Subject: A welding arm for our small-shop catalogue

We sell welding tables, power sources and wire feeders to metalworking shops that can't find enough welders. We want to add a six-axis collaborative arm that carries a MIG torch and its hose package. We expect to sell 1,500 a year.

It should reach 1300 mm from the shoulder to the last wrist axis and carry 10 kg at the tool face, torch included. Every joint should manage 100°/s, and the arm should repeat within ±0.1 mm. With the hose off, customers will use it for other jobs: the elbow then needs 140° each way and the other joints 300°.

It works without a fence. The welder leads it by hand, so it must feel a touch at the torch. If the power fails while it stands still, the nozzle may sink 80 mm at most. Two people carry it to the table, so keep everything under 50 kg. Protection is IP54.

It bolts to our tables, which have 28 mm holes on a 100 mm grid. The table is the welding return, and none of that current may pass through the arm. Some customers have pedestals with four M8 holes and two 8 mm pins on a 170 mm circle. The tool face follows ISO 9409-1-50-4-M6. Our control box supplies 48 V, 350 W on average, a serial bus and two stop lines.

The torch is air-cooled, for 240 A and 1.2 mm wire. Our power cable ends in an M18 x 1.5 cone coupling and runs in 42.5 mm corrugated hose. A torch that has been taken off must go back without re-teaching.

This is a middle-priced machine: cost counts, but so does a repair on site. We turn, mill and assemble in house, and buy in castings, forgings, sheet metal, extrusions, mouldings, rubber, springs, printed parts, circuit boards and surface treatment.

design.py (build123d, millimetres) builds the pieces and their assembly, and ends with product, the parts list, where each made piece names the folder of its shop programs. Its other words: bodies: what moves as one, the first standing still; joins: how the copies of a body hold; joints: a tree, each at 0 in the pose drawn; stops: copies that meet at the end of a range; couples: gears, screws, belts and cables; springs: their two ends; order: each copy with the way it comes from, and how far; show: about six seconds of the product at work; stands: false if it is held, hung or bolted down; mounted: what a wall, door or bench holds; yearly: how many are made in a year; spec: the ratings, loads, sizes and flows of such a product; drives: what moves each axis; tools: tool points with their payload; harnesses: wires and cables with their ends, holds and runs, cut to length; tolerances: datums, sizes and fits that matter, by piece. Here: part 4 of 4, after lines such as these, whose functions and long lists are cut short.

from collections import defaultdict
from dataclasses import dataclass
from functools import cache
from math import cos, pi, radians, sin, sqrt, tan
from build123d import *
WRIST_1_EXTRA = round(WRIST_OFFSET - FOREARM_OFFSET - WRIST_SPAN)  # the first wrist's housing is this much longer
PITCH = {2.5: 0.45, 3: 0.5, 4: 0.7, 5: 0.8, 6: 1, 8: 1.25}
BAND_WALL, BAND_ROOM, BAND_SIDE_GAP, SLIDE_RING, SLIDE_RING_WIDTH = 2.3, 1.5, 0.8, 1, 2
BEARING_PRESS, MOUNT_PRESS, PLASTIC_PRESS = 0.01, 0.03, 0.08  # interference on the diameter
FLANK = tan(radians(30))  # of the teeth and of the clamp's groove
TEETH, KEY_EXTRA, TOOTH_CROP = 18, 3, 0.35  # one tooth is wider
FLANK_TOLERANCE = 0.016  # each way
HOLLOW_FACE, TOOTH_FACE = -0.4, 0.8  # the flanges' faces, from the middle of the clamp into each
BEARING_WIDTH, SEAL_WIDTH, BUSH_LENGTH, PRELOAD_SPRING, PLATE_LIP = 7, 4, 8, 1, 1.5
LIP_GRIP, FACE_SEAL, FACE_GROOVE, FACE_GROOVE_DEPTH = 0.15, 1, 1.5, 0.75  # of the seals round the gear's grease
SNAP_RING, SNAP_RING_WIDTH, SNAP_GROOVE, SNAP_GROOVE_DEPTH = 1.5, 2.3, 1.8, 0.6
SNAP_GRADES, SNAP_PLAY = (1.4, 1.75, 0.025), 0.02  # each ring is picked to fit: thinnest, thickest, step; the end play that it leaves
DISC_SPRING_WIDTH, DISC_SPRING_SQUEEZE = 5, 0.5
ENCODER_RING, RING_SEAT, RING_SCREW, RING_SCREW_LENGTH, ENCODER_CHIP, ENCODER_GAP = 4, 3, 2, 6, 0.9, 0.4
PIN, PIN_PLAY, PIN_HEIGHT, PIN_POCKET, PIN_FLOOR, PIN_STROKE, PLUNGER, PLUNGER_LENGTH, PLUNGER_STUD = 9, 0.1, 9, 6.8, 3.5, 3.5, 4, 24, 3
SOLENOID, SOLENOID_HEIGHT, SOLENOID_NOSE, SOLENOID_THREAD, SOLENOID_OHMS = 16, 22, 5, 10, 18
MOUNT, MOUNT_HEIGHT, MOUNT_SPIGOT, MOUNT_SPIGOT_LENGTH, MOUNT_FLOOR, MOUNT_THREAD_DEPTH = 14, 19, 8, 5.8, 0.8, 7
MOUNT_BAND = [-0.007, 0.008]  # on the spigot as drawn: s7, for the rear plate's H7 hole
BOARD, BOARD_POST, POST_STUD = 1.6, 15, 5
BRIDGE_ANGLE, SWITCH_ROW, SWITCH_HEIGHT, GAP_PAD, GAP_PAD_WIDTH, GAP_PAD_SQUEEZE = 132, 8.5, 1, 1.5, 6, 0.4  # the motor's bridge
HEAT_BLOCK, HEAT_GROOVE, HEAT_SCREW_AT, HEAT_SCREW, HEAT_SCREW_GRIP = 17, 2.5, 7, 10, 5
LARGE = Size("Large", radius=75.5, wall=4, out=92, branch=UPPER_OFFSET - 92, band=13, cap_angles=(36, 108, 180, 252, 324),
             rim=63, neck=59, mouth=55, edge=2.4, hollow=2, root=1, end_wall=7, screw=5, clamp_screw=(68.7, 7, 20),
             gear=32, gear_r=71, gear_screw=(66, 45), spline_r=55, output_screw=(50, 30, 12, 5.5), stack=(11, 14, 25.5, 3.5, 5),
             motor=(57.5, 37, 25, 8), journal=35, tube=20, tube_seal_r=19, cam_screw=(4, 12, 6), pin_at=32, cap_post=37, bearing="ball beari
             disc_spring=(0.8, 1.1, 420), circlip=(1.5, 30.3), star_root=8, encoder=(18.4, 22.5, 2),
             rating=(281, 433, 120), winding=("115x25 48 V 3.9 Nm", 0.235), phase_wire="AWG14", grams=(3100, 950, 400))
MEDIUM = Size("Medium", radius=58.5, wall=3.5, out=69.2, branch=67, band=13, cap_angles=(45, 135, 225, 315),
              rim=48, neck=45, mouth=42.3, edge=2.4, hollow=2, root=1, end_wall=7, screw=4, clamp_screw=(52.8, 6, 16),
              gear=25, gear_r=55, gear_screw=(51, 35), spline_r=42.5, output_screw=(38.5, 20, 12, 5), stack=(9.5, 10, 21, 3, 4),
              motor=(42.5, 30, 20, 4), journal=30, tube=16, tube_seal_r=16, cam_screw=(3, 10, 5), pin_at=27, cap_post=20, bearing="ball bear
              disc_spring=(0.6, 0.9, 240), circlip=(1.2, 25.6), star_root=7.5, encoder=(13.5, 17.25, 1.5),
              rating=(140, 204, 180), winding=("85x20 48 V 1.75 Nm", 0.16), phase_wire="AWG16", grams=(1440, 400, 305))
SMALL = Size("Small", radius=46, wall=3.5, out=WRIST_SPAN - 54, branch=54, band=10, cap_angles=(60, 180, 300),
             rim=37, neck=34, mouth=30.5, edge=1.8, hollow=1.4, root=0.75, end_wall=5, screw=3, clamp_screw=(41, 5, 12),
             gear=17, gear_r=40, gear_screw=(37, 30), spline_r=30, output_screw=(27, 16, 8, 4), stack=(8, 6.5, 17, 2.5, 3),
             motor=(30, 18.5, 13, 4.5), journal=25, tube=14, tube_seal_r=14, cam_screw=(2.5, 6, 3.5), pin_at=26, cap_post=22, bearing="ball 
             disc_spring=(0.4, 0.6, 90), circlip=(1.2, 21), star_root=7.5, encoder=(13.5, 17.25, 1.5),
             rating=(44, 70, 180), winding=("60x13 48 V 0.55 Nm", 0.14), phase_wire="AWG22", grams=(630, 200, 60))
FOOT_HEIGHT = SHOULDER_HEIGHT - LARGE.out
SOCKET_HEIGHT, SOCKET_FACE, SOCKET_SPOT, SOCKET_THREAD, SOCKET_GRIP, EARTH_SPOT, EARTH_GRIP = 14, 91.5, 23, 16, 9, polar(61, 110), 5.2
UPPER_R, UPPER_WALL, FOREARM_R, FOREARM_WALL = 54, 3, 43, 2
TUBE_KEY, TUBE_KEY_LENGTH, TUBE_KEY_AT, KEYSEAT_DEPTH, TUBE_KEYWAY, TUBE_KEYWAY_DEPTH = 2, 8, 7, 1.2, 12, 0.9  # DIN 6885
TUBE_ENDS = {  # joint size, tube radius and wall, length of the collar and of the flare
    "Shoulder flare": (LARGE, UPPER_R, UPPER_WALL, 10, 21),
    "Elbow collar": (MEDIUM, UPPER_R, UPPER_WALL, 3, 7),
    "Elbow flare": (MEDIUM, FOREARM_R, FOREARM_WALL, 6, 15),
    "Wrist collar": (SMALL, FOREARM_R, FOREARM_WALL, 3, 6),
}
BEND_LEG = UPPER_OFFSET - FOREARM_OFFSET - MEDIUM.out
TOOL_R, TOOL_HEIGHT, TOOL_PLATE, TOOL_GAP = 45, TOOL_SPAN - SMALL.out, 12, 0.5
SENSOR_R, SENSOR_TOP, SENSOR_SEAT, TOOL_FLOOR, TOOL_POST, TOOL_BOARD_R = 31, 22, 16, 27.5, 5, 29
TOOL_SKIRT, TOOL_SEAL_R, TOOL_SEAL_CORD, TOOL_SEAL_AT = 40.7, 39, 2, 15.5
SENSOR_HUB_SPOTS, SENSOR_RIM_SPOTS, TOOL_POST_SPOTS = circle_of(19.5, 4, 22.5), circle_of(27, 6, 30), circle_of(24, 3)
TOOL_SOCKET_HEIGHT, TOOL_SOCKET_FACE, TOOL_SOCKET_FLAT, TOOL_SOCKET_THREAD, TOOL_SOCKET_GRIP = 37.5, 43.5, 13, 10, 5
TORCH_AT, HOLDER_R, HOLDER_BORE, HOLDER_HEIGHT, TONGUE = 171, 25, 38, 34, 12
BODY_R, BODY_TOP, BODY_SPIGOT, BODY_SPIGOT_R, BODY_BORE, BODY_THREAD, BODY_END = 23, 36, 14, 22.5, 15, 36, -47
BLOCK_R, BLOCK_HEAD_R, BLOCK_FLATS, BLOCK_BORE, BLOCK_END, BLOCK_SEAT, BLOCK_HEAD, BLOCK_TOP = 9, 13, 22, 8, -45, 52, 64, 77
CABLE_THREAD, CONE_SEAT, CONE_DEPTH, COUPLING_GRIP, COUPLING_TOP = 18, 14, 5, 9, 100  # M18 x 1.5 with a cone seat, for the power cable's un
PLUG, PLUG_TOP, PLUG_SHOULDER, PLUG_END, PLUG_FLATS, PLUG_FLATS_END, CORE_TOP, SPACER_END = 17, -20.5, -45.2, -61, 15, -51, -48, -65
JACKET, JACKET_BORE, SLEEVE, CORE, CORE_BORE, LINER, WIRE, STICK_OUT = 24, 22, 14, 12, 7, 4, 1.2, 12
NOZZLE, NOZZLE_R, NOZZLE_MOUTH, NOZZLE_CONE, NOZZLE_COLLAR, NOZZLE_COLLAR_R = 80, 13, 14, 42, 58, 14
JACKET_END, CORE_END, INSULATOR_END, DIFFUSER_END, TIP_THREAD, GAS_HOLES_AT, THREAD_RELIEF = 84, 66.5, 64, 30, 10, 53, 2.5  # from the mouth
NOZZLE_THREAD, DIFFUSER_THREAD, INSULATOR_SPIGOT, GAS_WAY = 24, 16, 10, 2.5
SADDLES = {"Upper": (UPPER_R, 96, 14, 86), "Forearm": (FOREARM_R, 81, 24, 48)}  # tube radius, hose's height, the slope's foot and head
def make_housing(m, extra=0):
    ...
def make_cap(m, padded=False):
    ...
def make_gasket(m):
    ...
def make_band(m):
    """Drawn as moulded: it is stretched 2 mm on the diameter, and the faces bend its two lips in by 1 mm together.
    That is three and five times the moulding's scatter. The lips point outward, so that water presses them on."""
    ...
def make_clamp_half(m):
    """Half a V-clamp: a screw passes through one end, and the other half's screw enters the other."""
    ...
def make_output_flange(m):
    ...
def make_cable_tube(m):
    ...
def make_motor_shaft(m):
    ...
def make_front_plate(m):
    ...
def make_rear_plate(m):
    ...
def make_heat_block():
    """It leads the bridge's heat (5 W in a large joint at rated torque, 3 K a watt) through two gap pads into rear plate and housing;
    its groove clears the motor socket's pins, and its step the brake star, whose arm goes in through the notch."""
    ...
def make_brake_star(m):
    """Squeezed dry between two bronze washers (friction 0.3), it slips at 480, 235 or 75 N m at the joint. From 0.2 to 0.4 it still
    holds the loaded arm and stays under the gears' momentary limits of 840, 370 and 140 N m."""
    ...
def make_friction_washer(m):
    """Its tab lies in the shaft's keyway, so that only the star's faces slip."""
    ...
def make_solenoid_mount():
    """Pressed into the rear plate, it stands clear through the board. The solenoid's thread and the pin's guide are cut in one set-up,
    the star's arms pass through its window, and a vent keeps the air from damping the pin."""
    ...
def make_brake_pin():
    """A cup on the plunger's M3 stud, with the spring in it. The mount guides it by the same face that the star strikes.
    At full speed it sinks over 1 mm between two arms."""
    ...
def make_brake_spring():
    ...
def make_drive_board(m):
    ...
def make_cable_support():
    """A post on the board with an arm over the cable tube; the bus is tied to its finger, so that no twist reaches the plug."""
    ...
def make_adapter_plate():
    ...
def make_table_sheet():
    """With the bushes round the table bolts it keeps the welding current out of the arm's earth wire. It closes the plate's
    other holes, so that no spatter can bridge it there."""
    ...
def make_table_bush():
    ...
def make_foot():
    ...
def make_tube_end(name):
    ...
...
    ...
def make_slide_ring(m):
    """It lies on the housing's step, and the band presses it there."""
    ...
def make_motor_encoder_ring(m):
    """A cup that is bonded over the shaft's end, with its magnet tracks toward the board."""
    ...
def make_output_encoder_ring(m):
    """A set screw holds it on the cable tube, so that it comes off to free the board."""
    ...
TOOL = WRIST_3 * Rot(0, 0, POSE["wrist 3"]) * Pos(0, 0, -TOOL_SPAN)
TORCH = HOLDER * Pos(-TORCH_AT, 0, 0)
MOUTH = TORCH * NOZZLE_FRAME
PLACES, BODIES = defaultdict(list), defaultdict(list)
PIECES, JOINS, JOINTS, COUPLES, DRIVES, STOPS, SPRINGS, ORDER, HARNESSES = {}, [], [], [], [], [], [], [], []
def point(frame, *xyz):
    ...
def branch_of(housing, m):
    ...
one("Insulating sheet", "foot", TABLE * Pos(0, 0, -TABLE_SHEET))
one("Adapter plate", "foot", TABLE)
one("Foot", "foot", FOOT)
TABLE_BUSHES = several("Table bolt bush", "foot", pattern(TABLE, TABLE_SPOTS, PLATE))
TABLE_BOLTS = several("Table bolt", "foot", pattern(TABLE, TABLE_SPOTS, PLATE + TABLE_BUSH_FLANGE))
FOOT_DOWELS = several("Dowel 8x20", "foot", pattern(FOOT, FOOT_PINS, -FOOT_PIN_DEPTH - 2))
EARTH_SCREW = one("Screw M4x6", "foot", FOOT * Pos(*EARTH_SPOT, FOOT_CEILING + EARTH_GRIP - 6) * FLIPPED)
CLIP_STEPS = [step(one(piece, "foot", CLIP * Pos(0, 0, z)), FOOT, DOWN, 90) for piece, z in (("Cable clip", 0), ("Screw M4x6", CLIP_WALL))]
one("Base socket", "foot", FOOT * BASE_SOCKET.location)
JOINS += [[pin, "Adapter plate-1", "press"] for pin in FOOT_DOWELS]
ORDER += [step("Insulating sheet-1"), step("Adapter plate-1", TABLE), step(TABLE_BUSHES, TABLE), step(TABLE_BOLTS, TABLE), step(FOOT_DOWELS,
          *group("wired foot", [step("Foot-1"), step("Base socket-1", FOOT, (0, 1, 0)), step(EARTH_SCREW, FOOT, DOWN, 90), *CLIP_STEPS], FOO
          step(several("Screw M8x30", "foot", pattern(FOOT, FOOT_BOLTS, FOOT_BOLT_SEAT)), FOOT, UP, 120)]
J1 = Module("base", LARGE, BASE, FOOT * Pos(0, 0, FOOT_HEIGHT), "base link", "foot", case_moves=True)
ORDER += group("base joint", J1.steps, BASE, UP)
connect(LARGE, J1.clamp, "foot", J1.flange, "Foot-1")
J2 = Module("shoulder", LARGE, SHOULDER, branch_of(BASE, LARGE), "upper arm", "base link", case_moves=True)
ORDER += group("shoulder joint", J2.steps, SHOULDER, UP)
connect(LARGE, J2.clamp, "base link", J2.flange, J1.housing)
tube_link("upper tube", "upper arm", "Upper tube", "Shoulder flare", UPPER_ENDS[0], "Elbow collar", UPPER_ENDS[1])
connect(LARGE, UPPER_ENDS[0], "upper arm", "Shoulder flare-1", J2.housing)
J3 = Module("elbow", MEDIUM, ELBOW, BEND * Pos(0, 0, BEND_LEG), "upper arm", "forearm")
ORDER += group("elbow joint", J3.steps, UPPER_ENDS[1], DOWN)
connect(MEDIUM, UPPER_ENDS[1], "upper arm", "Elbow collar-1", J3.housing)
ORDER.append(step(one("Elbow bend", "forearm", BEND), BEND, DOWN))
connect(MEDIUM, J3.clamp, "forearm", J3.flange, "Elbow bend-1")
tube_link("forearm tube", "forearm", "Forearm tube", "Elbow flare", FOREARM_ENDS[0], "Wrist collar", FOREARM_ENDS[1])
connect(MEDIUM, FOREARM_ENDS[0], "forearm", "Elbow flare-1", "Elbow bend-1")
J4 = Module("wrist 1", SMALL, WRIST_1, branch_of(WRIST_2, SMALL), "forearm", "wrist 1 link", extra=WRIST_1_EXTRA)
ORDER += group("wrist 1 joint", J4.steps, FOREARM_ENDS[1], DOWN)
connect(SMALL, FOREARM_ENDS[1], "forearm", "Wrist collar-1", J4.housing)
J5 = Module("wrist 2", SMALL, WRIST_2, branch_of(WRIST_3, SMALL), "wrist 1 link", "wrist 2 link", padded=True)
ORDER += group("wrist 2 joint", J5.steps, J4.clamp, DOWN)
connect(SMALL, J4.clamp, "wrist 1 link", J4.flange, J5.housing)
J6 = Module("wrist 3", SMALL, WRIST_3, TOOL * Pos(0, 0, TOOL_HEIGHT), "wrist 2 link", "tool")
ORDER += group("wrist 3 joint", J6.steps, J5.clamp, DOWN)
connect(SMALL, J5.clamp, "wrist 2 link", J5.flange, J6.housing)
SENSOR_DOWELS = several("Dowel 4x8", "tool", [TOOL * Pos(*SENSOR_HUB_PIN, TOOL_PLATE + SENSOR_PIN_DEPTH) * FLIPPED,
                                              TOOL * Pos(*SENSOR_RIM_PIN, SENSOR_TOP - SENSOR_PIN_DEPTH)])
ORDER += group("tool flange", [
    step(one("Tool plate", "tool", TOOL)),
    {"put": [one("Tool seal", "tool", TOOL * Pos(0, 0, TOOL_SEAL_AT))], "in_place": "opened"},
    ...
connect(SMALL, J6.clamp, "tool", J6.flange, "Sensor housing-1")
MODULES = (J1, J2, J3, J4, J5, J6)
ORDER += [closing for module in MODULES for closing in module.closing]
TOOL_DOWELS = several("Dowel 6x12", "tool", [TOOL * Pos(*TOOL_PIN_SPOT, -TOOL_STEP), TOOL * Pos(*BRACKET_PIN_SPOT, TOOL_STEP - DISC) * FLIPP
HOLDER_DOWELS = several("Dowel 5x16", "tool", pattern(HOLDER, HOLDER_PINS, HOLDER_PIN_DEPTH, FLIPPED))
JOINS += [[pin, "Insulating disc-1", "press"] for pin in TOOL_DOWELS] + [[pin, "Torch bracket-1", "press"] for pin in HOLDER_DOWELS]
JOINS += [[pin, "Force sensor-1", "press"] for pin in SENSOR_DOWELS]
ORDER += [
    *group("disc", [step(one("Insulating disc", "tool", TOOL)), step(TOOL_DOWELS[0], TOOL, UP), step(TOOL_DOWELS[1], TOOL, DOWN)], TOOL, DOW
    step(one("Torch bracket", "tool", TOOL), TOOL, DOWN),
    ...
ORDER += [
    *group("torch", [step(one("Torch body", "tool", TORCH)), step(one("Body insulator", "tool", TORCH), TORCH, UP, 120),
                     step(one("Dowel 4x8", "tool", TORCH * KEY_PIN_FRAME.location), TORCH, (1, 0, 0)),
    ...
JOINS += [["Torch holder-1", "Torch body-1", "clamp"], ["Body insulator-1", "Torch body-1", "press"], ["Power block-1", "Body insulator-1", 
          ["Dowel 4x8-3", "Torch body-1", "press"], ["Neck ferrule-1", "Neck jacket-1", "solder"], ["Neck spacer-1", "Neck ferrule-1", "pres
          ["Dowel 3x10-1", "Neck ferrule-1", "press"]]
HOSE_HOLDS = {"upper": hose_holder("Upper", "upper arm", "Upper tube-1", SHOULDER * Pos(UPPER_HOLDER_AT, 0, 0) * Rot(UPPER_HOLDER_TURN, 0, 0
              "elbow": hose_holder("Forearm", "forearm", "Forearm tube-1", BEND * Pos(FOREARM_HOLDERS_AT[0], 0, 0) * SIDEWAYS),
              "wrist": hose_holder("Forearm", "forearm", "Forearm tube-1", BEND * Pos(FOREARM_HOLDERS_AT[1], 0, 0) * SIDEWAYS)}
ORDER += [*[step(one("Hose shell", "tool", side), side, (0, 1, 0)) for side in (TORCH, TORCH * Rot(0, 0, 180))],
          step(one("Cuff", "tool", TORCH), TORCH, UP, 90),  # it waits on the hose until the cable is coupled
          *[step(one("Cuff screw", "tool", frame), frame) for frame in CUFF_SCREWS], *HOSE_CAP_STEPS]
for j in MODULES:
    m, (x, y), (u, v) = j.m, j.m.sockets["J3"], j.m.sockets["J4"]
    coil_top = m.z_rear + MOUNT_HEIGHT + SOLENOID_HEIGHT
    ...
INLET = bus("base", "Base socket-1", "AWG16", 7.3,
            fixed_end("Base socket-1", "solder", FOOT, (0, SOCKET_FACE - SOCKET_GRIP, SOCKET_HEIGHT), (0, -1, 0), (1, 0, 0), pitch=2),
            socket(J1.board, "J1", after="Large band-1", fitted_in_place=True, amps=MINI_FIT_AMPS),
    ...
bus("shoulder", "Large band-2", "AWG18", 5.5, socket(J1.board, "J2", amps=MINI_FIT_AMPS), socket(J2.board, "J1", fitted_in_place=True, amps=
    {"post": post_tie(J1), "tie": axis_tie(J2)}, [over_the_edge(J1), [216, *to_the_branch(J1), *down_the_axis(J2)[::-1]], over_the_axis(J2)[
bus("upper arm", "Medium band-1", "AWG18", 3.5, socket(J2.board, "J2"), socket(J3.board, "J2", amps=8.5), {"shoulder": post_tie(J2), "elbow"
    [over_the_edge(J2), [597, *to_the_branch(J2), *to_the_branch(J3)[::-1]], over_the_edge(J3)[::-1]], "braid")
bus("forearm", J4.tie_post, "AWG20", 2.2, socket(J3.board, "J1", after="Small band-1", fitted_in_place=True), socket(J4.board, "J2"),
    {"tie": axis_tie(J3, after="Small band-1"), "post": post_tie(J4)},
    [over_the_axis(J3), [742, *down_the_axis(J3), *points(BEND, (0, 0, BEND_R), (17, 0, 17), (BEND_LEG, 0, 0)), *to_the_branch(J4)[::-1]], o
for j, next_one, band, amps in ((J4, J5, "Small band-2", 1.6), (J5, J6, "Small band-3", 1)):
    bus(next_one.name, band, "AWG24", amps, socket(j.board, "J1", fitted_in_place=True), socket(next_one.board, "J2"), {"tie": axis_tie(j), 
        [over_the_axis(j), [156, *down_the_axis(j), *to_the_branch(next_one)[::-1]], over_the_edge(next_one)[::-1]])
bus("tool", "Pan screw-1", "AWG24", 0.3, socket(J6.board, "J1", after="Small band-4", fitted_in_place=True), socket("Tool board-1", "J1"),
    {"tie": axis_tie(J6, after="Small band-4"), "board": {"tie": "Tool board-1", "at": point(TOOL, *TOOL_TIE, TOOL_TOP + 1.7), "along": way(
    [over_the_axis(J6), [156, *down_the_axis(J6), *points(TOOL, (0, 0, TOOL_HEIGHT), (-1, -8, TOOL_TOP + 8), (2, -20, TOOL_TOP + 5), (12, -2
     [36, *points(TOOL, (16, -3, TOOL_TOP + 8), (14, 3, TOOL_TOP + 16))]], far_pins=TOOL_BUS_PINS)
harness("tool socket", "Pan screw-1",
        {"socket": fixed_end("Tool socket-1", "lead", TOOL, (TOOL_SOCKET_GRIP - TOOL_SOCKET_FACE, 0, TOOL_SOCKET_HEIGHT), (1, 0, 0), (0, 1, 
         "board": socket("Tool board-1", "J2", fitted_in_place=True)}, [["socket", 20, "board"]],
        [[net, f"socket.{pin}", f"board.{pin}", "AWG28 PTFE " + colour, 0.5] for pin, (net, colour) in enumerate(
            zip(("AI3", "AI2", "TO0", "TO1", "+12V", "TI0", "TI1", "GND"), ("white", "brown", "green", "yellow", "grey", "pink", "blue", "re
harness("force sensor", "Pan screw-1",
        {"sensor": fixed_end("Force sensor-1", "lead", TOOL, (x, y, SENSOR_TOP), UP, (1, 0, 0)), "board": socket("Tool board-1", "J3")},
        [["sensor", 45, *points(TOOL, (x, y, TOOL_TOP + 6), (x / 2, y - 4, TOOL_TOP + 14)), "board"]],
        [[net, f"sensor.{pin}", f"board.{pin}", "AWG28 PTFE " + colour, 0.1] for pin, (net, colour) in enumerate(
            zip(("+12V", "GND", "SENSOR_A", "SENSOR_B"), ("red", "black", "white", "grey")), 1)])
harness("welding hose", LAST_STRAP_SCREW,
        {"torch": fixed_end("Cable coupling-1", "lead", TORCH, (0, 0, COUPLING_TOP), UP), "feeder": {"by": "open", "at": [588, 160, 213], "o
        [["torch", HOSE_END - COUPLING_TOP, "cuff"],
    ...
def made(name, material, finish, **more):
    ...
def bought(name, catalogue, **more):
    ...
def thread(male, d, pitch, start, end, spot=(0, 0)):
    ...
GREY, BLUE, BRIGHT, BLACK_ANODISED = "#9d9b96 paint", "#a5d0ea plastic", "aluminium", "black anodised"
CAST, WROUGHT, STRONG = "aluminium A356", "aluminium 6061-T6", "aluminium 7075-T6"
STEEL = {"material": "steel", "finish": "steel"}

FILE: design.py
for m in (LARGE, MEDIUM, SMALL):
    for piece, material, finish in (
            ("housing", CAST, GREY), ("cap", "PC-ABS", BLUE), ("cap gasket", "foam", "black rubber"), ("band", "rubber EPDM", "black rubber"),
            ("clamp half", STRONG, BRIGHT), ("output flange", STRONG, BRIGHT), ("cable tube", WROUGHT, "dark grey anodised"), ("motor shaft", "alloy steel 42CrMo4", "steel"),
            ("front plate", WROUGHT, BRIGHT), ("rear plate", WROUGHT, BRIGHT), ("brake star", "spring steel", "blackened steel"), ("drive board", "FR4", "green plastic"),
            ("friction washer", "phosphor bronze", "bronze")):
        made(f"{m.name} {piece}", material, finish)
    unit, steel = f"strain wave reducer with sealed crossed roller bearing, high-torque hat type, size {m.gear}, ratio 100", m.grams[0]
    for piece, share in (("outer race", 0.38), ("circular spline", 0.13), ("flexspline", 0.08), ("wave generator", 0.14)):
        bought(f"{m.name} {piece}", unit, **STEEL, grams=round(share * steel))
    bought(f"{m.name} inner race", unit, **STEEL, grams=round(0.27 * steel),
           threads=[thread(False, m.screw, PITCH[m.screw], m.z_inner, m.z_inner + 2.6 * m.screw, spot) for spot in m.output_spots])
    motor = "frameless servo motor {}, {} Nm/A rms".format(*m.winding)
    bought(f"{m.name} stator", motor, material="steel", finish="copper", grams=m.grams[1])
    bought(f"{m.name} rotor", motor, **STEEL, grams=m.grams[2])
    for ring in ("inner", "outer"):
        bought(f"{m.name} bearing {ring} ring", m.bearing, **STEEL, grams=round(m.journal * 0.44))
    bought(f"{m.name} bearing wave spring", f"bearing preload wave spring for a {2 * m.bearing_r:g} mm bore", **STEEL, grams=1)
    sheet, height, newtons = m.disc_spring
    bought(f"{m.name} brake disc spring", f"disc spring {2 * m.star_hub:g}x{2 * m.star_seat + 0.2:g}x{sheet}, "
           f"{height + DISC_SPRING_SQUEEZE:g} high, {newtons} N at {height}", material="spring steel", finish="blackened steel", grams=round(4 * sheet))
    bought(f"{m.name} circlip", f"circlip DIN 471 {2 * m.star_seat:g}x{m.circlip[0]}", material="spring steel", finish="blackened steel", grams=2, flexible=True)
    for seat, d in (("shaft", m.journal), ("bore", 2 * m.bearing_r)):
        bought(f"{m.name} {seat} snap ring", f"plain circlip without lugs for a {d:g} mm {seat}, {SNAP_RING_WIDTH}x{SNAP_RING}, "
               + "selective: ground {} to {} thick in steps of {}".format(*SNAP_GRADES),
               material="spring steel", finish="blackened steel", grams=3, flexible=True)
    bought(f"{m.name} shaft seal", f"radial shaft seal {m.journal}x{2 * m.seal_r:g}x4 NBR", material="rubber NBR", finish="black rubber", grams=3)
    bought(f"{m.name} tube seal", f"radial shaft seal {m.tube}x{2 * m.tube_seal_r}x4 NBR", material="rubber NBR", finish="black rubber", grams=4)
    for seat, inner in (("brim", m.brim_seal_r), ("flange", m.flange_seal_r)):
        bought(f"{m.name} {seat} O-ring", f"ORING {2 * inner:g}x{FACE_SEAL}")
    bought(f"{m.name} tube bush", f"polymer plain bearing {m.tube}x{m.tube + 2}x{BUSH_LENGTH}", material="acetal (POM)", finish="#d8c98a plastic", grams=1)
    bought(f"{m.name} slide ring", f"PTFE back-up ring {2 * (m.radius - SLIDE_RING_WIDTH):g}x{2 * m.radius:g}x1", material="PTFE", finish="light grey plastic", grams=2)
    # Poles so narrow leave 2% of their field at most at the chip on the board's other face. The output's ring tells which turn the motor is on,
    # and the motor's ring places the joint.
    tracks, hub = f"axial nonius encoder magnet ring, 32 and 31 pole pairs of {m.encoder[2]} mm poles, {2 * m.ring_r:g} across", {**STEEL, "grams": round(m.ring_r)}
    bought(f"{m.name} motor encoder ring", f"{tracks}, on a steel cup for a {2 * m.ring_seat:g} mm shaft", **hub)
    bought(f"{m.name} output encoder ring", f"{tracks}, on a tapped steel hub for a {m.tube - 1:g} mm shaft", **hub,
           threads=[{"male": False, "d": RING_SCREW, "pitch": 0.4, "from": [m.ring_r, 0, ENCODER_RING / 2], "to": [m.tube / 2 - 0.6, 0, ENCODER_RING / 2]}])
for piece, material, finish in (
        ("Long small housing", CAST, GREY), ("Elbow bend", CAST, GREY), ("Foot", CAST, BRIGHT), ("Adapter plate", WROUGHT, BLACK_ANODISED),
        *[(name, WROUGHT, BRIGHT) for name in (*TUBE_ENDS, "Upper tube", "Forearm tube", "Sensor housing", "Tool plate", "Torch bracket", "Torch body", "Hose cap")],
        *[(size + " saddle", WROUGHT, "#6a6d75 anodised") for size in SADDLES], *[(size + " strap", WROUGHT, BLACK_ANODISED) for size in SADDLES],
        ("Brake pin", "alloy steel 42CrMo4", "steel"), ("Brake spring", "stainless steel 304", "steel"), ("Cable support", "PA6", "white plastic"),
        ("Tool board", "FR4", "green plastic"), ("Insulating disc", "acetal (POM)", "#dcd9d0 plastic"), ("Torch holder", WROUGHT, "dark grey anodised"),
        ("Body insulator", "phenolic laminate", "brown plastic"), ("Power block", "brass C360", "brass"), ("Cuff", "acetal (POM)", "#3c3d40 plastic"),
        ("Collar nut", "acetal (POM)", "#12824f plastic"), ("Neck core", "copper", "copper"), ("Neck jacket", "stainless steel 304", "stainless steel"),
        ("Neck ferrule", "stainless steel 304", "stainless steel"), ("Gas diffuser", "brass C360", "brass"), ("Contact tip", "copper", "copper"),
        ("Nozzle", "copper", "chrome"), ("Neck spacer", "phenolic laminate", "brown plastic"), ("Hose shell", "PA6", "black plastic"),
        ("Small cap with pad", "PC-ABS", BLUE), ("Solenoid mount", "alloy steel 42CrMo4", "steel"), ("Heat block", "aluminium 6063-T6", BRIGHT),
        ("Neck plug", "brass C360", "brass"), *[(name, "phenolic laminate", "black plastic") for name in ("Insulating sheet", "Table bolt bush")]):
    made(piece, material, finish)
PIECES["Torch body"]["threads"] = [thread(True, BODY_THREAD, 1.5, BODY_END, -HOLDER_HEIGHT - 3)]
PIECES["Collar nut"]["threads"] = [thread(False, BODY_THREAD, 1.5, -HOLDER_HEIGHT - 0.5, BODY_END - 2.5)]
PIECES["Neck core"]["threads"] = [{"male": True, "d": CORE, "pitch": 1, "from": point(NOZZLE_FRAME, 0, 0, CORE_END), "to": point(NOZZLE_FRAME, 0, 0, JACKET_END + 1)},
                                  thread(True, CORE, 1, CORE_TOP, PLUG_END - 2)]
PIECES["Neck plug"]["threads"] = [thread(False, CORE, 1, PLUG_END, CORE_TOP - THREAD_RELIEF)]
PIECES["Gas diffuser"]["threads"] = [thread(False, CORE, 1, JACKET_END - 1, CORE_END + THREAD_RELIEF), thread(False, 8, 1.25, DIFFUSER_END, DIFFUSER_END + TIP_THREAD + 2.5),
                                     thread(True, DIFFUSER_THREAD, 1, JACKET_END - 1, INSULATOR_END + 2)]
PIECES["Contact tip"]["threads"] = [thread(True, 8, 1.25, DIFFUSER_END + TIP_THREAD, DIFFUSER_END + 2)]
PIECES["Nozzle"]["threads"] = [thread(False, NOZZLE_THREAD, 1.5, NOZZLE, INSULATOR_END - 2)]
PIECES["Power block"]["threads"] = [thread(True, CABLE_THREAD, 1.5, BLOCK_TOP, BLOCK_HEAD + THREAD_RELIEF)]
PIECES["Brake pin"]["threads"] = [thread(False, 3, 0.5, PIN_FLOOR, 0)]
for name in PLACES:
    kind, _, size = name.partition(" ")
    if kind in ("Screw", "Dowel"):
        bought(name, {"Screw": "ISO4762 ", "Dowel": "ISO2338 "}[kind] + size)
    elif kind == "Post":
        length = int(size[3:])
        bought(name, f"hexagon spacer {size}, male and female", **STEEL, grams=round(0.18 * length + 0.2, 1),
               threads=[thread(True, 3, 0.5, 0, -POST_STUD), thread(False, 3, 0.5, length, length - post_thread(length))])
bought("Cap screw", "ISO7045 M3x8")
bought("Sealing washer", "nylon sealing washer 3x5.8x0.5", material="PA6", finish="white plastic", grams=0.02)
bought("Cuff screw", "ISO7045 M3x10")
bought("Ring screw", f"ISO4026 M{RING_SCREW}x{RING_SCREW_LENGTH}")
bought("Pan screw", "ISO7045 M3x5")
bought("Clinch nut", "CLINCH M3")
bought("Tool seal", "ORING 78x2")
bought("Neck seal", f"ORING {CORE}x1.5")
bought("Brake solenoid", f"tubular pull solenoid {SOLENOID}x{SOLENOID_HEIGHT} with a 45 degree pole and leads in the middle of its back, {SOLENOID_OHMS} ohm: "
       "12 V 8 W to pull in, 3 N at 3.5 mm; 2.4 N held hot at 1.5 W", **STEEL, grams=30,
       threads=[thread(True, SOLENOID_THREAD, 1, 0, -SOLENOID_NOSE)])
bought("Solenoid plunger", PIECES["Brake solenoid"]["bought"], **STEEL, grams=2.5, threads=[thread(True, 3, 0.5, 0, -PLUNGER_STUD)])
bought("Gap pad", f"self-adhesive thermal gap pad {HEAT_BLOCK}x{GAP_PAD_WIDTH}x{GAP_PAD}, 6 W/mK", material="silicone", finish="grey rubber", grams=0.5)
bought("Cable clip", "nylon P-clip 4.8", material="PA6", finish="black plastic", grams=0.4)
bought("Tube key", f"parallel key DIN 6885 A {TUBE_KEY}x{TUBE_KEY}x{TUBE_KEY_LENGTH}", **STEEL, grams=0.25)
bought("Table bolt", "quick-clamping bolt for welding tables, system 28", **STEEL, grams=300)
bought("Base socket", "M17 7-pole panel socket, 6 + PE, 14 A", material="brass", finish="chrome", grams=35, threads=[thread(True, SOCKET_THREAD, 1.5, 0, SOCKET_GRIP)])
bought("Tool socket", "M8 8-pole panel socket with leads", material="brass", finish="chrome", grams=6, threads=[thread(True, TOOL_SOCKET_THREAD, 1, 0, TOOL_SOCKET_GRIP)])
bought("Force sensor", "six-axis force and torque sensor 100 N 10 Nm", material="stainless steel 304", finish="steel", grams=150,
       threads=[thread(False, 3, 0.5, SENSOR_TOP, SENSOR_TOP - 7, spot) for spot in SENSOR_RIM_SPOTS])
bought("Insulating bush", "insulating shoulder washer M6", material="phenolic laminate", finish="brown plastic", grams=0.5)
bought("Cable coupling", "cone nipple and union nut M18x1.5 of a MIG power cable", material="brass", finish="brass", grams=65,
       threads=[thread(False, CABLE_THREAD, 1.5, BLOCK_TOP - COUPLING_GRIP, BLOCK_TOP + 2)])
bought("Nozzle insulator", "MIG nozzle insulator: glass-bonded mica between two brass threads, 450 C", material="ceramic", finish="brass", grams=25,
       threads=[thread(True, NOZZLE_THREAD, 1.5, INSULATOR_END, NOZZLE - THREAD_RELIEF), thread(False, DIFFUSER_THREAD, 1, INSULATOR_END, JACKET_END - 0.5)])
bought("Contact band", f"louvred contact band for a {CORE} mm pin, 300 A", material="copper", finish="chrome", grams=1, flexible=True)
bought("Neck sleeve", f"glass-reinforced silicone sleeve {CORE}x{SLEEVE}", material="silicone", finish="red rubber", grams=10)
bought("Welding wire", f"MIG wire G3Si1 {WIRE} mm", material="steel", finish="copper", grams=4, flexible=True)
bought("Liner", "steel spiral neck liner with a gas-tight skin, for 1.2 mm wire", material="spring steel", finish="steel", grams=25, flexible=True)


def flanks(m, *clamps):
    """All flanks of a connection bear together, as in any face coupling: one cutter mills them in one set-up, and they are gauged against a master."""
    z, radius, half = -HOLLOW_FACE - m.hollow / 2, (m.mouth + m.rim) / 2, m.hollow / 2 / FLANK
    return {"features": [{"at": point(clamp * Rot(0, 0, 360 * k / TEETH), radius, side * (half + KEY_EXTRA / 2 * (k == 0)), z), "place": FLANK_TOLERANCE}
                         for clamp in clamps for k in range(TEETH) for side in (-1, 1)]}


TOLERANCES = {"Foot": flanks(LARGE, Pos(0, 0, FOOT_HEIGHT)), "Elbow bend": flanks(MEDIUM, *[mouth * Pos(0, 0, BEND_LEG) for mouth in BEND_MOUTHS]),
              "Long small housing": flanks(SMALL, branch_of(Location(), SMALL)), "Sensor housing": flanks(SMALL, Pos(0, 0, TOOL_HEIGHT)),
              "Solenoid mount": {"features": [{"at": [(MOUNT_SPIGOT + MOUNT_PRESS) / 2, 0, -MOUNT_SPIGOT_LENGTH / 2], "size": MOUNT_BAND}]},
              **{name: flanks(m, Location()) for name, (m, *_) in TUBE_ENDS.items()}}
for m in (LARGE, MEDIUM, SMALL):
    TOLERANCES.update({f"{m.name} housing": flanks(m, branch_of(Location(), m)), f"{m.name} output flange": flanks(m, Location())})

WELD_PATH = [((8, -5, -12.5, -10, -17.5, -20), 1),
             ((10.5, 0, -32, -26.5, -19.5, -20), 0.5),
             ((16, -10.5, -11.5, -9, -16.5, -5), 1.1),
             ((22, -10.5, -9, -3.5, -2.5, 10), 0.6),
             ((28.5, -0.5, -26, -13.5, 0.5, 25), 1.1),
             ((38, 14, -24, -10, 12, 35), 0.7),
             ((0, 0, 0, 0, 0, 0), 1)]
SHOW = [*[{"move": {j.name: angle for j, angle in zip(MODULES, angles)}, "seconds": seconds} for angles, seconds in WELD_PATH],
        {"move": {j.name + " brake": PIN_STROKE for j in MODULES}, "seconds": 0.3}]


def copies(name, shape):
    return [place * shape for place in PLACES[name]]


if __name__ == "__main__":
    assembly = Compound(children=[
        *copies("Adapter plate", make_adapter_plate()),  # Adapter plate
        *copies("Foot", make_foot()),  # Foot
        *copies("Table bolt", make_table_bolt()),  # Table bolt
        *copies("Table bolt bush", make_table_bush()),  # Table bolt bush
        *copies("Insulating sheet", make_table_sheet()),  # Insulating sheet
        *copies("Cable clip", make_cable_clip()),  # Cable clip
        *copies("Base socket", make_socket(SOCKET_THREAD, SOCKET_GRIP, 22, 17, 18)),  # Base socket
        *copies("Brake pin", make_brake_pin()),  # Brake pin
        *copies("Brake spring", make_brake_spring()),  # Brake spring
        *copies("Brake solenoid", make_solenoid()),  # Brake solenoid
        *copies("Solenoid plunger", make_solenoid_plunger()),  # Solenoid plunger
        *copies("Solenoid mount", make_solenoid_mount()),  # Solenoid mount
        *copies("Heat block", make_heat_block()),  # Heat block
        *copies("Gap pad", make_gap_pad()),  # Gap pad
        *copies("Clinch nut", make_clinch_nut()),  # Clinch nut
        *copies("Ring screw", make_set_screw(RING_SCREW, RING_SCREW_LENGTH)),  # Ring screw
        *copies("Cable support", make_cable_support()),  # Cable support
        *copies("Sealing washer", make_sealing_washer()),  # Sealing washer
        *copies("Cap screw", make_pan_screw(3, 8)),  # Cap screw
        *copies("Shoulder flare", make_tube_end("Shoulder flare")),  # Shoulder flare
        *copies("Elbow collar", make_tube_end("Elbow collar")),  # Elbow collar
        *copies("Upper tube", make_upper_tube()),  # Upper tube
        *copies("Elbow bend", make_elbow_bend()),  # Elbow bend
        *copies("Elbow flare", make_tube_end("Elbow flare")),  # Elbow flare
        *copies("Wrist collar", make_tube_end("Wrist collar")),  # Wrist collar
        *copies("Forearm tube", make_forearm_tube()),  # Forearm tube
        *copies("Tube key", make_tube_key()),  # Tube key
        *copies("Tool plate", make_tool_plate()),  # Tool plate
        *copies("Tool seal", make_o_ring(TOOL_SEAL_R, TOOL_SEAL_CORD)),  # Tool seal
        *copies("Force sensor", make_force_sensor()),  # Force sensor
        *copies("Sensor housing", make_sensor_housing()),  # Sensor housing
        *copies("Tool socket", make_socket(TOOL_SOCKET_THREAD, TOOL_SOCKET_GRIP, 12, 8, 9)),  # Tool socket
        *copies("Tool board", make_tool_board()),  # Tool board
        *copies("Pan screw", make_pan_screw(3, 5)),  # Pan screw
        *copies("Insulating disc", make_insulating_disc()),  # Insulating disc
        *copies("Torch bracket", make_bracket()),  # Torch bracket
        *copies("Insulating bush", make_insulating_bush()),  # Insulating bush
        *copies("Torch holder", make_torch_holder()),  # Torch holder
        *copies("Torch body", make_torch_body()),  # Torch body
        *copies("Body insulator", make_body_insulator()),  # Body insulator
        *copies("Power block", make_power_block()),  # Power block
        *copies("Cable coupling", make_cable_coupling()),  # Cable coupling
        *copies("Hose shell", make_hose_shell()),  # Hose shell
        *copies("Contact band", make_contact_band()),  # Contact band
        *copies("Neck seal", make_o_ring(CORE / 2, 1.5)),  # Neck seal
        *copies("Neck core", make_neck_core()),  # Neck core
        *copies("Neck sleeve", make_neck_sleeve()),  # Neck sleeve
        *copies("Neck jacket", make_neck_jacket()),  # Neck jacket
        *copies("Collar nut", make_collar_nut()),  # Collar nut
        *copies("Neck ferrule", make_ferrule()),  # Neck ferrule
        *copies("Liner", make_liner()),  # Liner
        *copies("Welding wire", make_welding_wire()),  # Welding wire
        *copies("Neck spacer", make_neck_spacer()),  # Neck spacer
        *copies("Neck plug", make_neck_plug()),  # Neck plug
        *copies("Nozzle insulator", make_nozzle_insulator()),  # Nozzle insulator
        *copies("Gas diffuser", make_diffuser()),  # Gas diffuser
        *copies("Contact tip", make_contact_tip()),  # Contact tip
        *copies("Nozzle", make_nozzle()),  # Nozzle
        *copies("Upper saddle", make_saddle("Upper")),  # Upper saddle
        *copies("Upper strap", make_strap(UPPER_R)),  # Upper strap
        *copies("Hose cap", make_hose_cap()),  # Hose cap
        *copies("Forearm saddle", make_saddle("Forearm")),  # Forearm saddle

        *copies("Forearm strap", make_strap(FOREARM_R)),  # Forearm strap
        *copies("Cuff", make_cuff()),  # Cuff
        *copies("Cuff screw", make_pan_screw(3, 10)),  # Cuff screw
        *copies("Large housing", make_housing(LARGE)),  # Large housing
        *copies("Large stator", make_stator(LARGE)),  # Large stator
        *copies("Large rear plate", make_rear_plate(LARGE)),  # Large rear plate
        *copies("Large bearing wave spring", make_bearing_wave_spring(LARGE)),  # Large bearing wave spring
        *copies("Large motor shaft", make_motor_shaft(LARGE)),  # Large motor shaft
        *copies("Large rotor", make_rotor(LARGE)),  # Large rotor
        *copies("Large bearing inner ring", make_bearing_inner_ring(LARGE)),  # Large bearing inner ring
        *copies("Large bearing outer ring", make_bearing_outer_ring(LARGE)),  # Large bearing outer ring
        *copies("Large tube bush", make_tube_bush(LARGE)),  # Large tube bush
        *copies("Large front plate", make_front_plate(LARGE)),  # Large front plate
        *copies("Large shaft seal", make_lip_seal(LARGE.journal, LARGE.seal_r)),  # Large shaft seal
        *copies("Large tube seal", make_lip_seal(LARGE.tube, LARGE.tube_seal_r)),  # Large tube seal
        *copies("Large brim O-ring", make_o_ring(LARGE.brim_seal_r, FACE_SEAL)),  # Large brim O-ring
        *copies("Large flange O-ring", make_o_ring(LARGE.flange_seal_r, FACE_SEAL)),  # Large flange O-ring
        *copies("Large flexspline", make_flexspline(LARGE)),  # Large flexspline
        *copies("Large wave generator", make_wave_generator(LARGE)),  # Large wave generator
        *copies("Large circular spline", make_circular_spline(LARGE)),  # Large circular spline
        *copies("Large outer race", make_outer_race(LARGE)),  # Large outer race
        *copies("Large inner race", make_inner_race(LARGE)),  # Large inner race
        *copies("Large output flange", make_output_flange(LARGE)),  # Large output flange
        *copies("Large cable tube", make_cable_tube(LARGE)),  # Large cable tube
        *copies("Large slide ring", make_slide_ring(LARGE)),  # Large slide ring
        *copies("Large brake star", make_brake_star(LARGE)),  # Large brake star
        *copies("Large brake disc spring", make_brake_disc_spring(LARGE)),  # Large brake disc spring
        *copies("Large circlip", make_circlip(LARGE)),  # Large circlip
        *copies("Large friction washer", make_friction_washer(LARGE)),  # Large friction washer
        *copies("Large shaft snap ring", make_shaft_snap_ring(LARGE)),  # Large shaft snap ring
        *copies("Large bore snap ring", make_bore_snap_ring(LARGE)),  # Large bore snap ring
        *copies("Large motor encoder ring", make_motor_encoder_ring(LARGE)),  # Large motor encoder ring
        *copies("Large drive board", make_drive_board(LARGE)),  # Large drive board
        *copies("Large output encoder ring", make_output_encoder_ring(LARGE)),  # Large output encoder ring
        *copies("Large cap gasket", make_gasket(LARGE)),  # Large cap gasket
        *copies("Large cap", make_cap(LARGE)),  # Large cap
        *copies("Large clamp half", make_clamp_half(LARGE)),  # Large clamp half
        *copies("Large band", make_band(LARGE)),  # Large band
        *copies("Medium housing", make_housing(MEDIUM)),  # Medium housing
        *copies("Medium stator", make_stator(MEDIUM)),  # Medium stator
        *copies("Medium rear plate", make_rear_plate(MEDIUM)),  # Medium rear plate
        *copies("Medium bearing wave spring", make_bearing_wave_spring(MEDIUM)),  # Medium bearing wave spring
        *copies("Medium motor shaft", make_motor_shaft(MEDIUM)),  # Medium motor shaft
        *copies("Medium rotor", make_rotor(MEDIUM)),  # Medium rotor
        *copies("Medium bearing inner ring", make_bearing_inner_ring(MEDIUM)),  # Medium bearing inner ring
        *copies("Medium bearing outer ring", make_bearing_outer_ring(MEDIUM)),  # Medium bearing outer ring
        *copies("Medium tube bush", make_tube_bush(MEDIUM)),  # Medium tube bush
        *copies("Medium front plate", make_front_plate(MEDIUM)),  # Medium front plate
        *copies("Medium shaft seal", make_lip_seal(MEDIUM.journal, MEDIUM.seal_r)),  # Medium shaft seal
        *copies("Medium tube seal", make_lip_seal(MEDIUM.tube, MEDIUM.tube_seal_r)),  # Medium tube seal
        *copies("Medium brim O-ring", make_o_ring(MEDIUM.brim_seal_r, FACE_SEAL)),  # Medium brim O-ring
        *copies("Medium flange O-ring", make_o_ring(MEDIUM.flange_seal_r, FACE_SEAL)),  # Medium flange O-ring
        *copies("Medium flexspline", make_flexspline(MEDIUM)),  # Medium flexspline
        *copies("Medium wave generator", make_wave_generator(MEDIUM)),  # Medium wave generator
        *copies("Medium circular spline", make_circular_spline(MEDIUM)),  # Medium circular spline
        *copies("Medium outer race", make_outer_race(MEDIUM)),  # Medium outer race
        *copies("Medium inner race", make_inner_race(MEDIUM)),  # Medium inner race
        *copies("Medium output flange", make_output_flange(MEDIUM)),  # Medium output flange
        *copies("Medium cable tube", make_cable_tube(MEDIUM)),  # Medium cable tube
        *copies("Medium slide ring", make_slide_ring(MEDIUM)),  # Medium slide ring
        *copies("Medium brake star", make_brake_star(MEDIUM)),  # Medium brake star
        *copies("Medium brake disc spring", make_brake_disc_spring(MEDIUM)),  # Medium brake disc spring
        *copies("Medium circlip", make_circlip(MEDIUM)),  # Medium circlip
        *copies("Medium friction washer", make_friction_washer(MEDIUM)),  # Medium friction washer
        *copies("Medium shaft snap ring", make_shaft_snap_ring(MEDIUM)),  # Medium shaft snap ring
        *copies("Medium bore snap ring", make_bore_snap_ring(MEDIUM)),  # Medium bore snap ring
        *copies("Medium motor encoder ring", make_motor_encoder_ring(MEDIUM)),  # Medium motor encoder ring
        *copies("Medium drive board", make_drive_board(MEDIUM)),  # Medium drive board
        *copies("Medium output encoder ring", make_output_encoder_ring(MEDIUM)),  # Medium output encoder ring
        *copies("Medium cap gasket", make_gasket(MEDIUM)),  # Medium cap gasket
        *copies("Medium cap", make_cap(MEDIUM)),  # Medium cap
        *copies("Medium clamp half", make_clamp_half(MEDIUM)),  # Medium clamp half
        *copies("Medium band", make_band(MEDIUM)),  # Medium band
        *copies("Long small housing", make_housing(SMALL, WRIST_1_EXTRA)),  # Long small housing
        *copies("Small stator", make_stator(SMALL)),  # Small stator
        *copies("Small rear plate", make_rear_plate(SMALL)),  # Small rear plate
        *copies("Small bearing wave spring", make_bearing_wave_spring(SMALL)),  # Small bearing wave spring
        *copies("Small motor shaft", make_motor_shaft(SMALL)),  # Small motor shaft
        *copies("Small rotor", make_rotor(SMALL)),  # Small rotor
        *copies("Small bearing inner ring", make_bearing_inner_ring(SMALL)),  # Small bearing inner ring
        *copies("Small bearing outer ring", make_bearing_outer_ring(SMALL)),  # Small bearing outer ring
        *copies("Small tube bush", make_tube_bush(SMALL)),  # Small tube bush
        *copies("Small front plate", make_front_plate(SMALL)),  # Small front plate
        *copies("Small shaft seal", make_lip_seal(SMALL.journal, SMALL.seal_r)),  # Small shaft seal
        *copies("Small tube seal", make_lip_seal(SMALL.tube, SMALL.tube_seal_r)),  # Small tube seal
        *copies("Small brim O-ring", make_o_ring(SMALL.brim_seal_r, FACE_SEAL)),  # Small brim O-ring
        *copies("Small flange O-ring", make_o_ring(SMALL.flange_seal_r, FACE_SEAL)),  # Small flange O-ring
        *copies("Small flexspline", make_flexspline(SMALL)),  # Small flexspline
        *copies("Small wave generator", make_wave_generator(SMALL)),  # Small wave generator
        *copies("Small circular spline", make_circular_spline(SMALL)),  # Small circular spline
        *copies("Small outer race", make_outer_race(SMALL)),  # Small outer race
        *copies("Small inner race", make_inner_race(SMALL)),  # Small inner race
        *copies("Small output flange", make_output_flange(SMALL)),  # Small output flange
        *copies("Small cable tube", make_cable_tube(SMALL)),  # Small cable tube
        *copies("Small slide ring", make_slide_ring(SMALL)),  # Small slide ring
        *copies("Small brake star", make_brake_star(SMALL)),  # Small brake star
        *copies("Small brake disc spring", make_brake_disc_spring(SMALL)),  # Small brake disc spring
        *copies("Small circlip", make_circlip(SMALL)),  # Small circlip
        *copies("Small friction washer", make_friction_washer(SMALL)),  # Small friction washer
        *copies("Small shaft snap ring", make_shaft_snap_ring(SMALL)),  # Small shaft snap ring
        *copies("Small bore snap ring", make_bore_snap_ring(SMALL)),  # Small bore snap ring
        *copies("Small motor encoder ring", make_motor_encoder_ring(SMALL)),  # Small motor encoder ring
        *copies("Small drive board", make_drive_board(SMALL)),  # Small drive board
        *copies("Small output encoder ring", make_output_encoder_ring(SMALL)),  # Small output encoder ring
        *copies("Small cap gasket", make_gasket(SMALL)),  # Small cap gasket
        *copies("Small cap", make_cap(SMALL)),  # Small cap
        *copies("Small cap with pad", make_cap(SMALL, padded=True)),  # Small cap with pad
        *copies("Small clamp half", make_clamp_half(SMALL)),  # Small clamp half
        *copies("Small band", make_band(SMALL)),  # Small band
        *copies("Small housing", make_housing(SMALL)),  # Small housing
        *copies("Post M3x15", make_post(15)),  # Post M3x15
        *copies("Post M3x20", make_post(20)),  # Post M3x20
        *copies("Post M3x22", make_post(22)),  # Post M3x22
        *copies("Post M3x37", make_post(37)),  # Post M3x37
        *copies("Post M3x5", make_post(5)),  # Post M3x5
        *copies("Dowel 3x10", make_dowel(3, 10)),  # Dowel 3x10
        *copies("Dowel 4x8", make_dowel(4, 8)),  # Dowel 4x8
        *copies("Dowel 5x16", make_dowel(5, 16)),  # Dowel 5x16
        *copies("Dowel 6x12", make_dowel(6, 12)),  # Dowel 6x12
        *copies("Dowel 8x20", make_dowel(8, 20)),  # Dowel 8x20
        *copies("Screw M2.5x6", make_cap_screw(2.5, 6)),  # Screw M2.5x6
        *copies("Screw M3x10", make_cap_screw(3, 10)),  # Screw M3x10
        *copies("Screw M3x12", make_cap_screw(3, 12)),  # Screw M3x12
        *copies("Screw M3x16", make_cap_screw(3, 16)),  # Screw M3x16
        *copies("Screw M3x30", make_cap_screw(3, 30)),  # Screw M3x30
        *copies("Screw M4x10", make_cap_screw(4, 10)),  # Screw M4x10
        *copies("Screw M4x12", make_cap_screw(4, 12)),  # Screw M4x12
        *copies("Screw M4x16", make_cap_screw(4, 16)),  # Screw M4x16
        *copies("Screw M4x20", make_cap_screw(4, 20)),  # Screw M4x20
        *copies("Screw M4x35", make_cap_screw(4, 35)),  # Screw M4x35
        *copies("Screw M4x6", make_cap_screw(4, 6)),  # Screw M4x6
        *copies("Screw M5x20", make_cap_screw(5, 20)),  # Screw M5x20
        *copies("Screw M5x30", make_cap_screw(5, 30)),  # Screw M5x30
        *copies("Screw M5x45", make_cap_screw(5, 45)),  # Screw M5x45
        *copies("Screw M6x20", make_cap_screw(6, 20)),  # Screw M6x20
        *copies("Screw M6x30", make_cap_screw(6, 30)),  # Screw M6x30
        *copies("Screw M8x30", make_cap_screw(8, 30)),  # Screw M8x30
    ])

product = {
    "name": "Collaborative MIG welding arm",
    "yearly": 1500,
    "pieces": PIECES,
    "bodies": dict(BODIES),
    "joins": JOINS,
    "joints": JOINTS,
    "couples": COUPLES,
    "drives": DRIVES,
    "stops": STOPS,
    "springs": SPRINGS,
    "harnesses": HARNESSES,
    "tolerances": TOLERANCES,
    "tools": [{"on": "Tool plate-1", "at": point(TOOL, 0, 0, 0), "payload_kg": 10}],
    "order": ORDER,
    "show": SHOW,
    "stands": False,
    "mounted": ["Insulating sheet-1", *TABLE_BOLTS],
    "spec": {"grams": 41500, "volts": 48, "watts": 350, "ip": 54, "mates": [["Foot-1", "PCD 170"], ["Tool plate-1", "PCD 50"]],
             "flows": [{"of": "shielding gas", "bar": 0.5, "in": point(TORCH, (LINER + CORE_BORE) / 4, 0, COUPLING_TOP - 2), "out": point(MOUTH, NOZZLE_MOUTH / 2 - 2, 0, 3)}]},
}
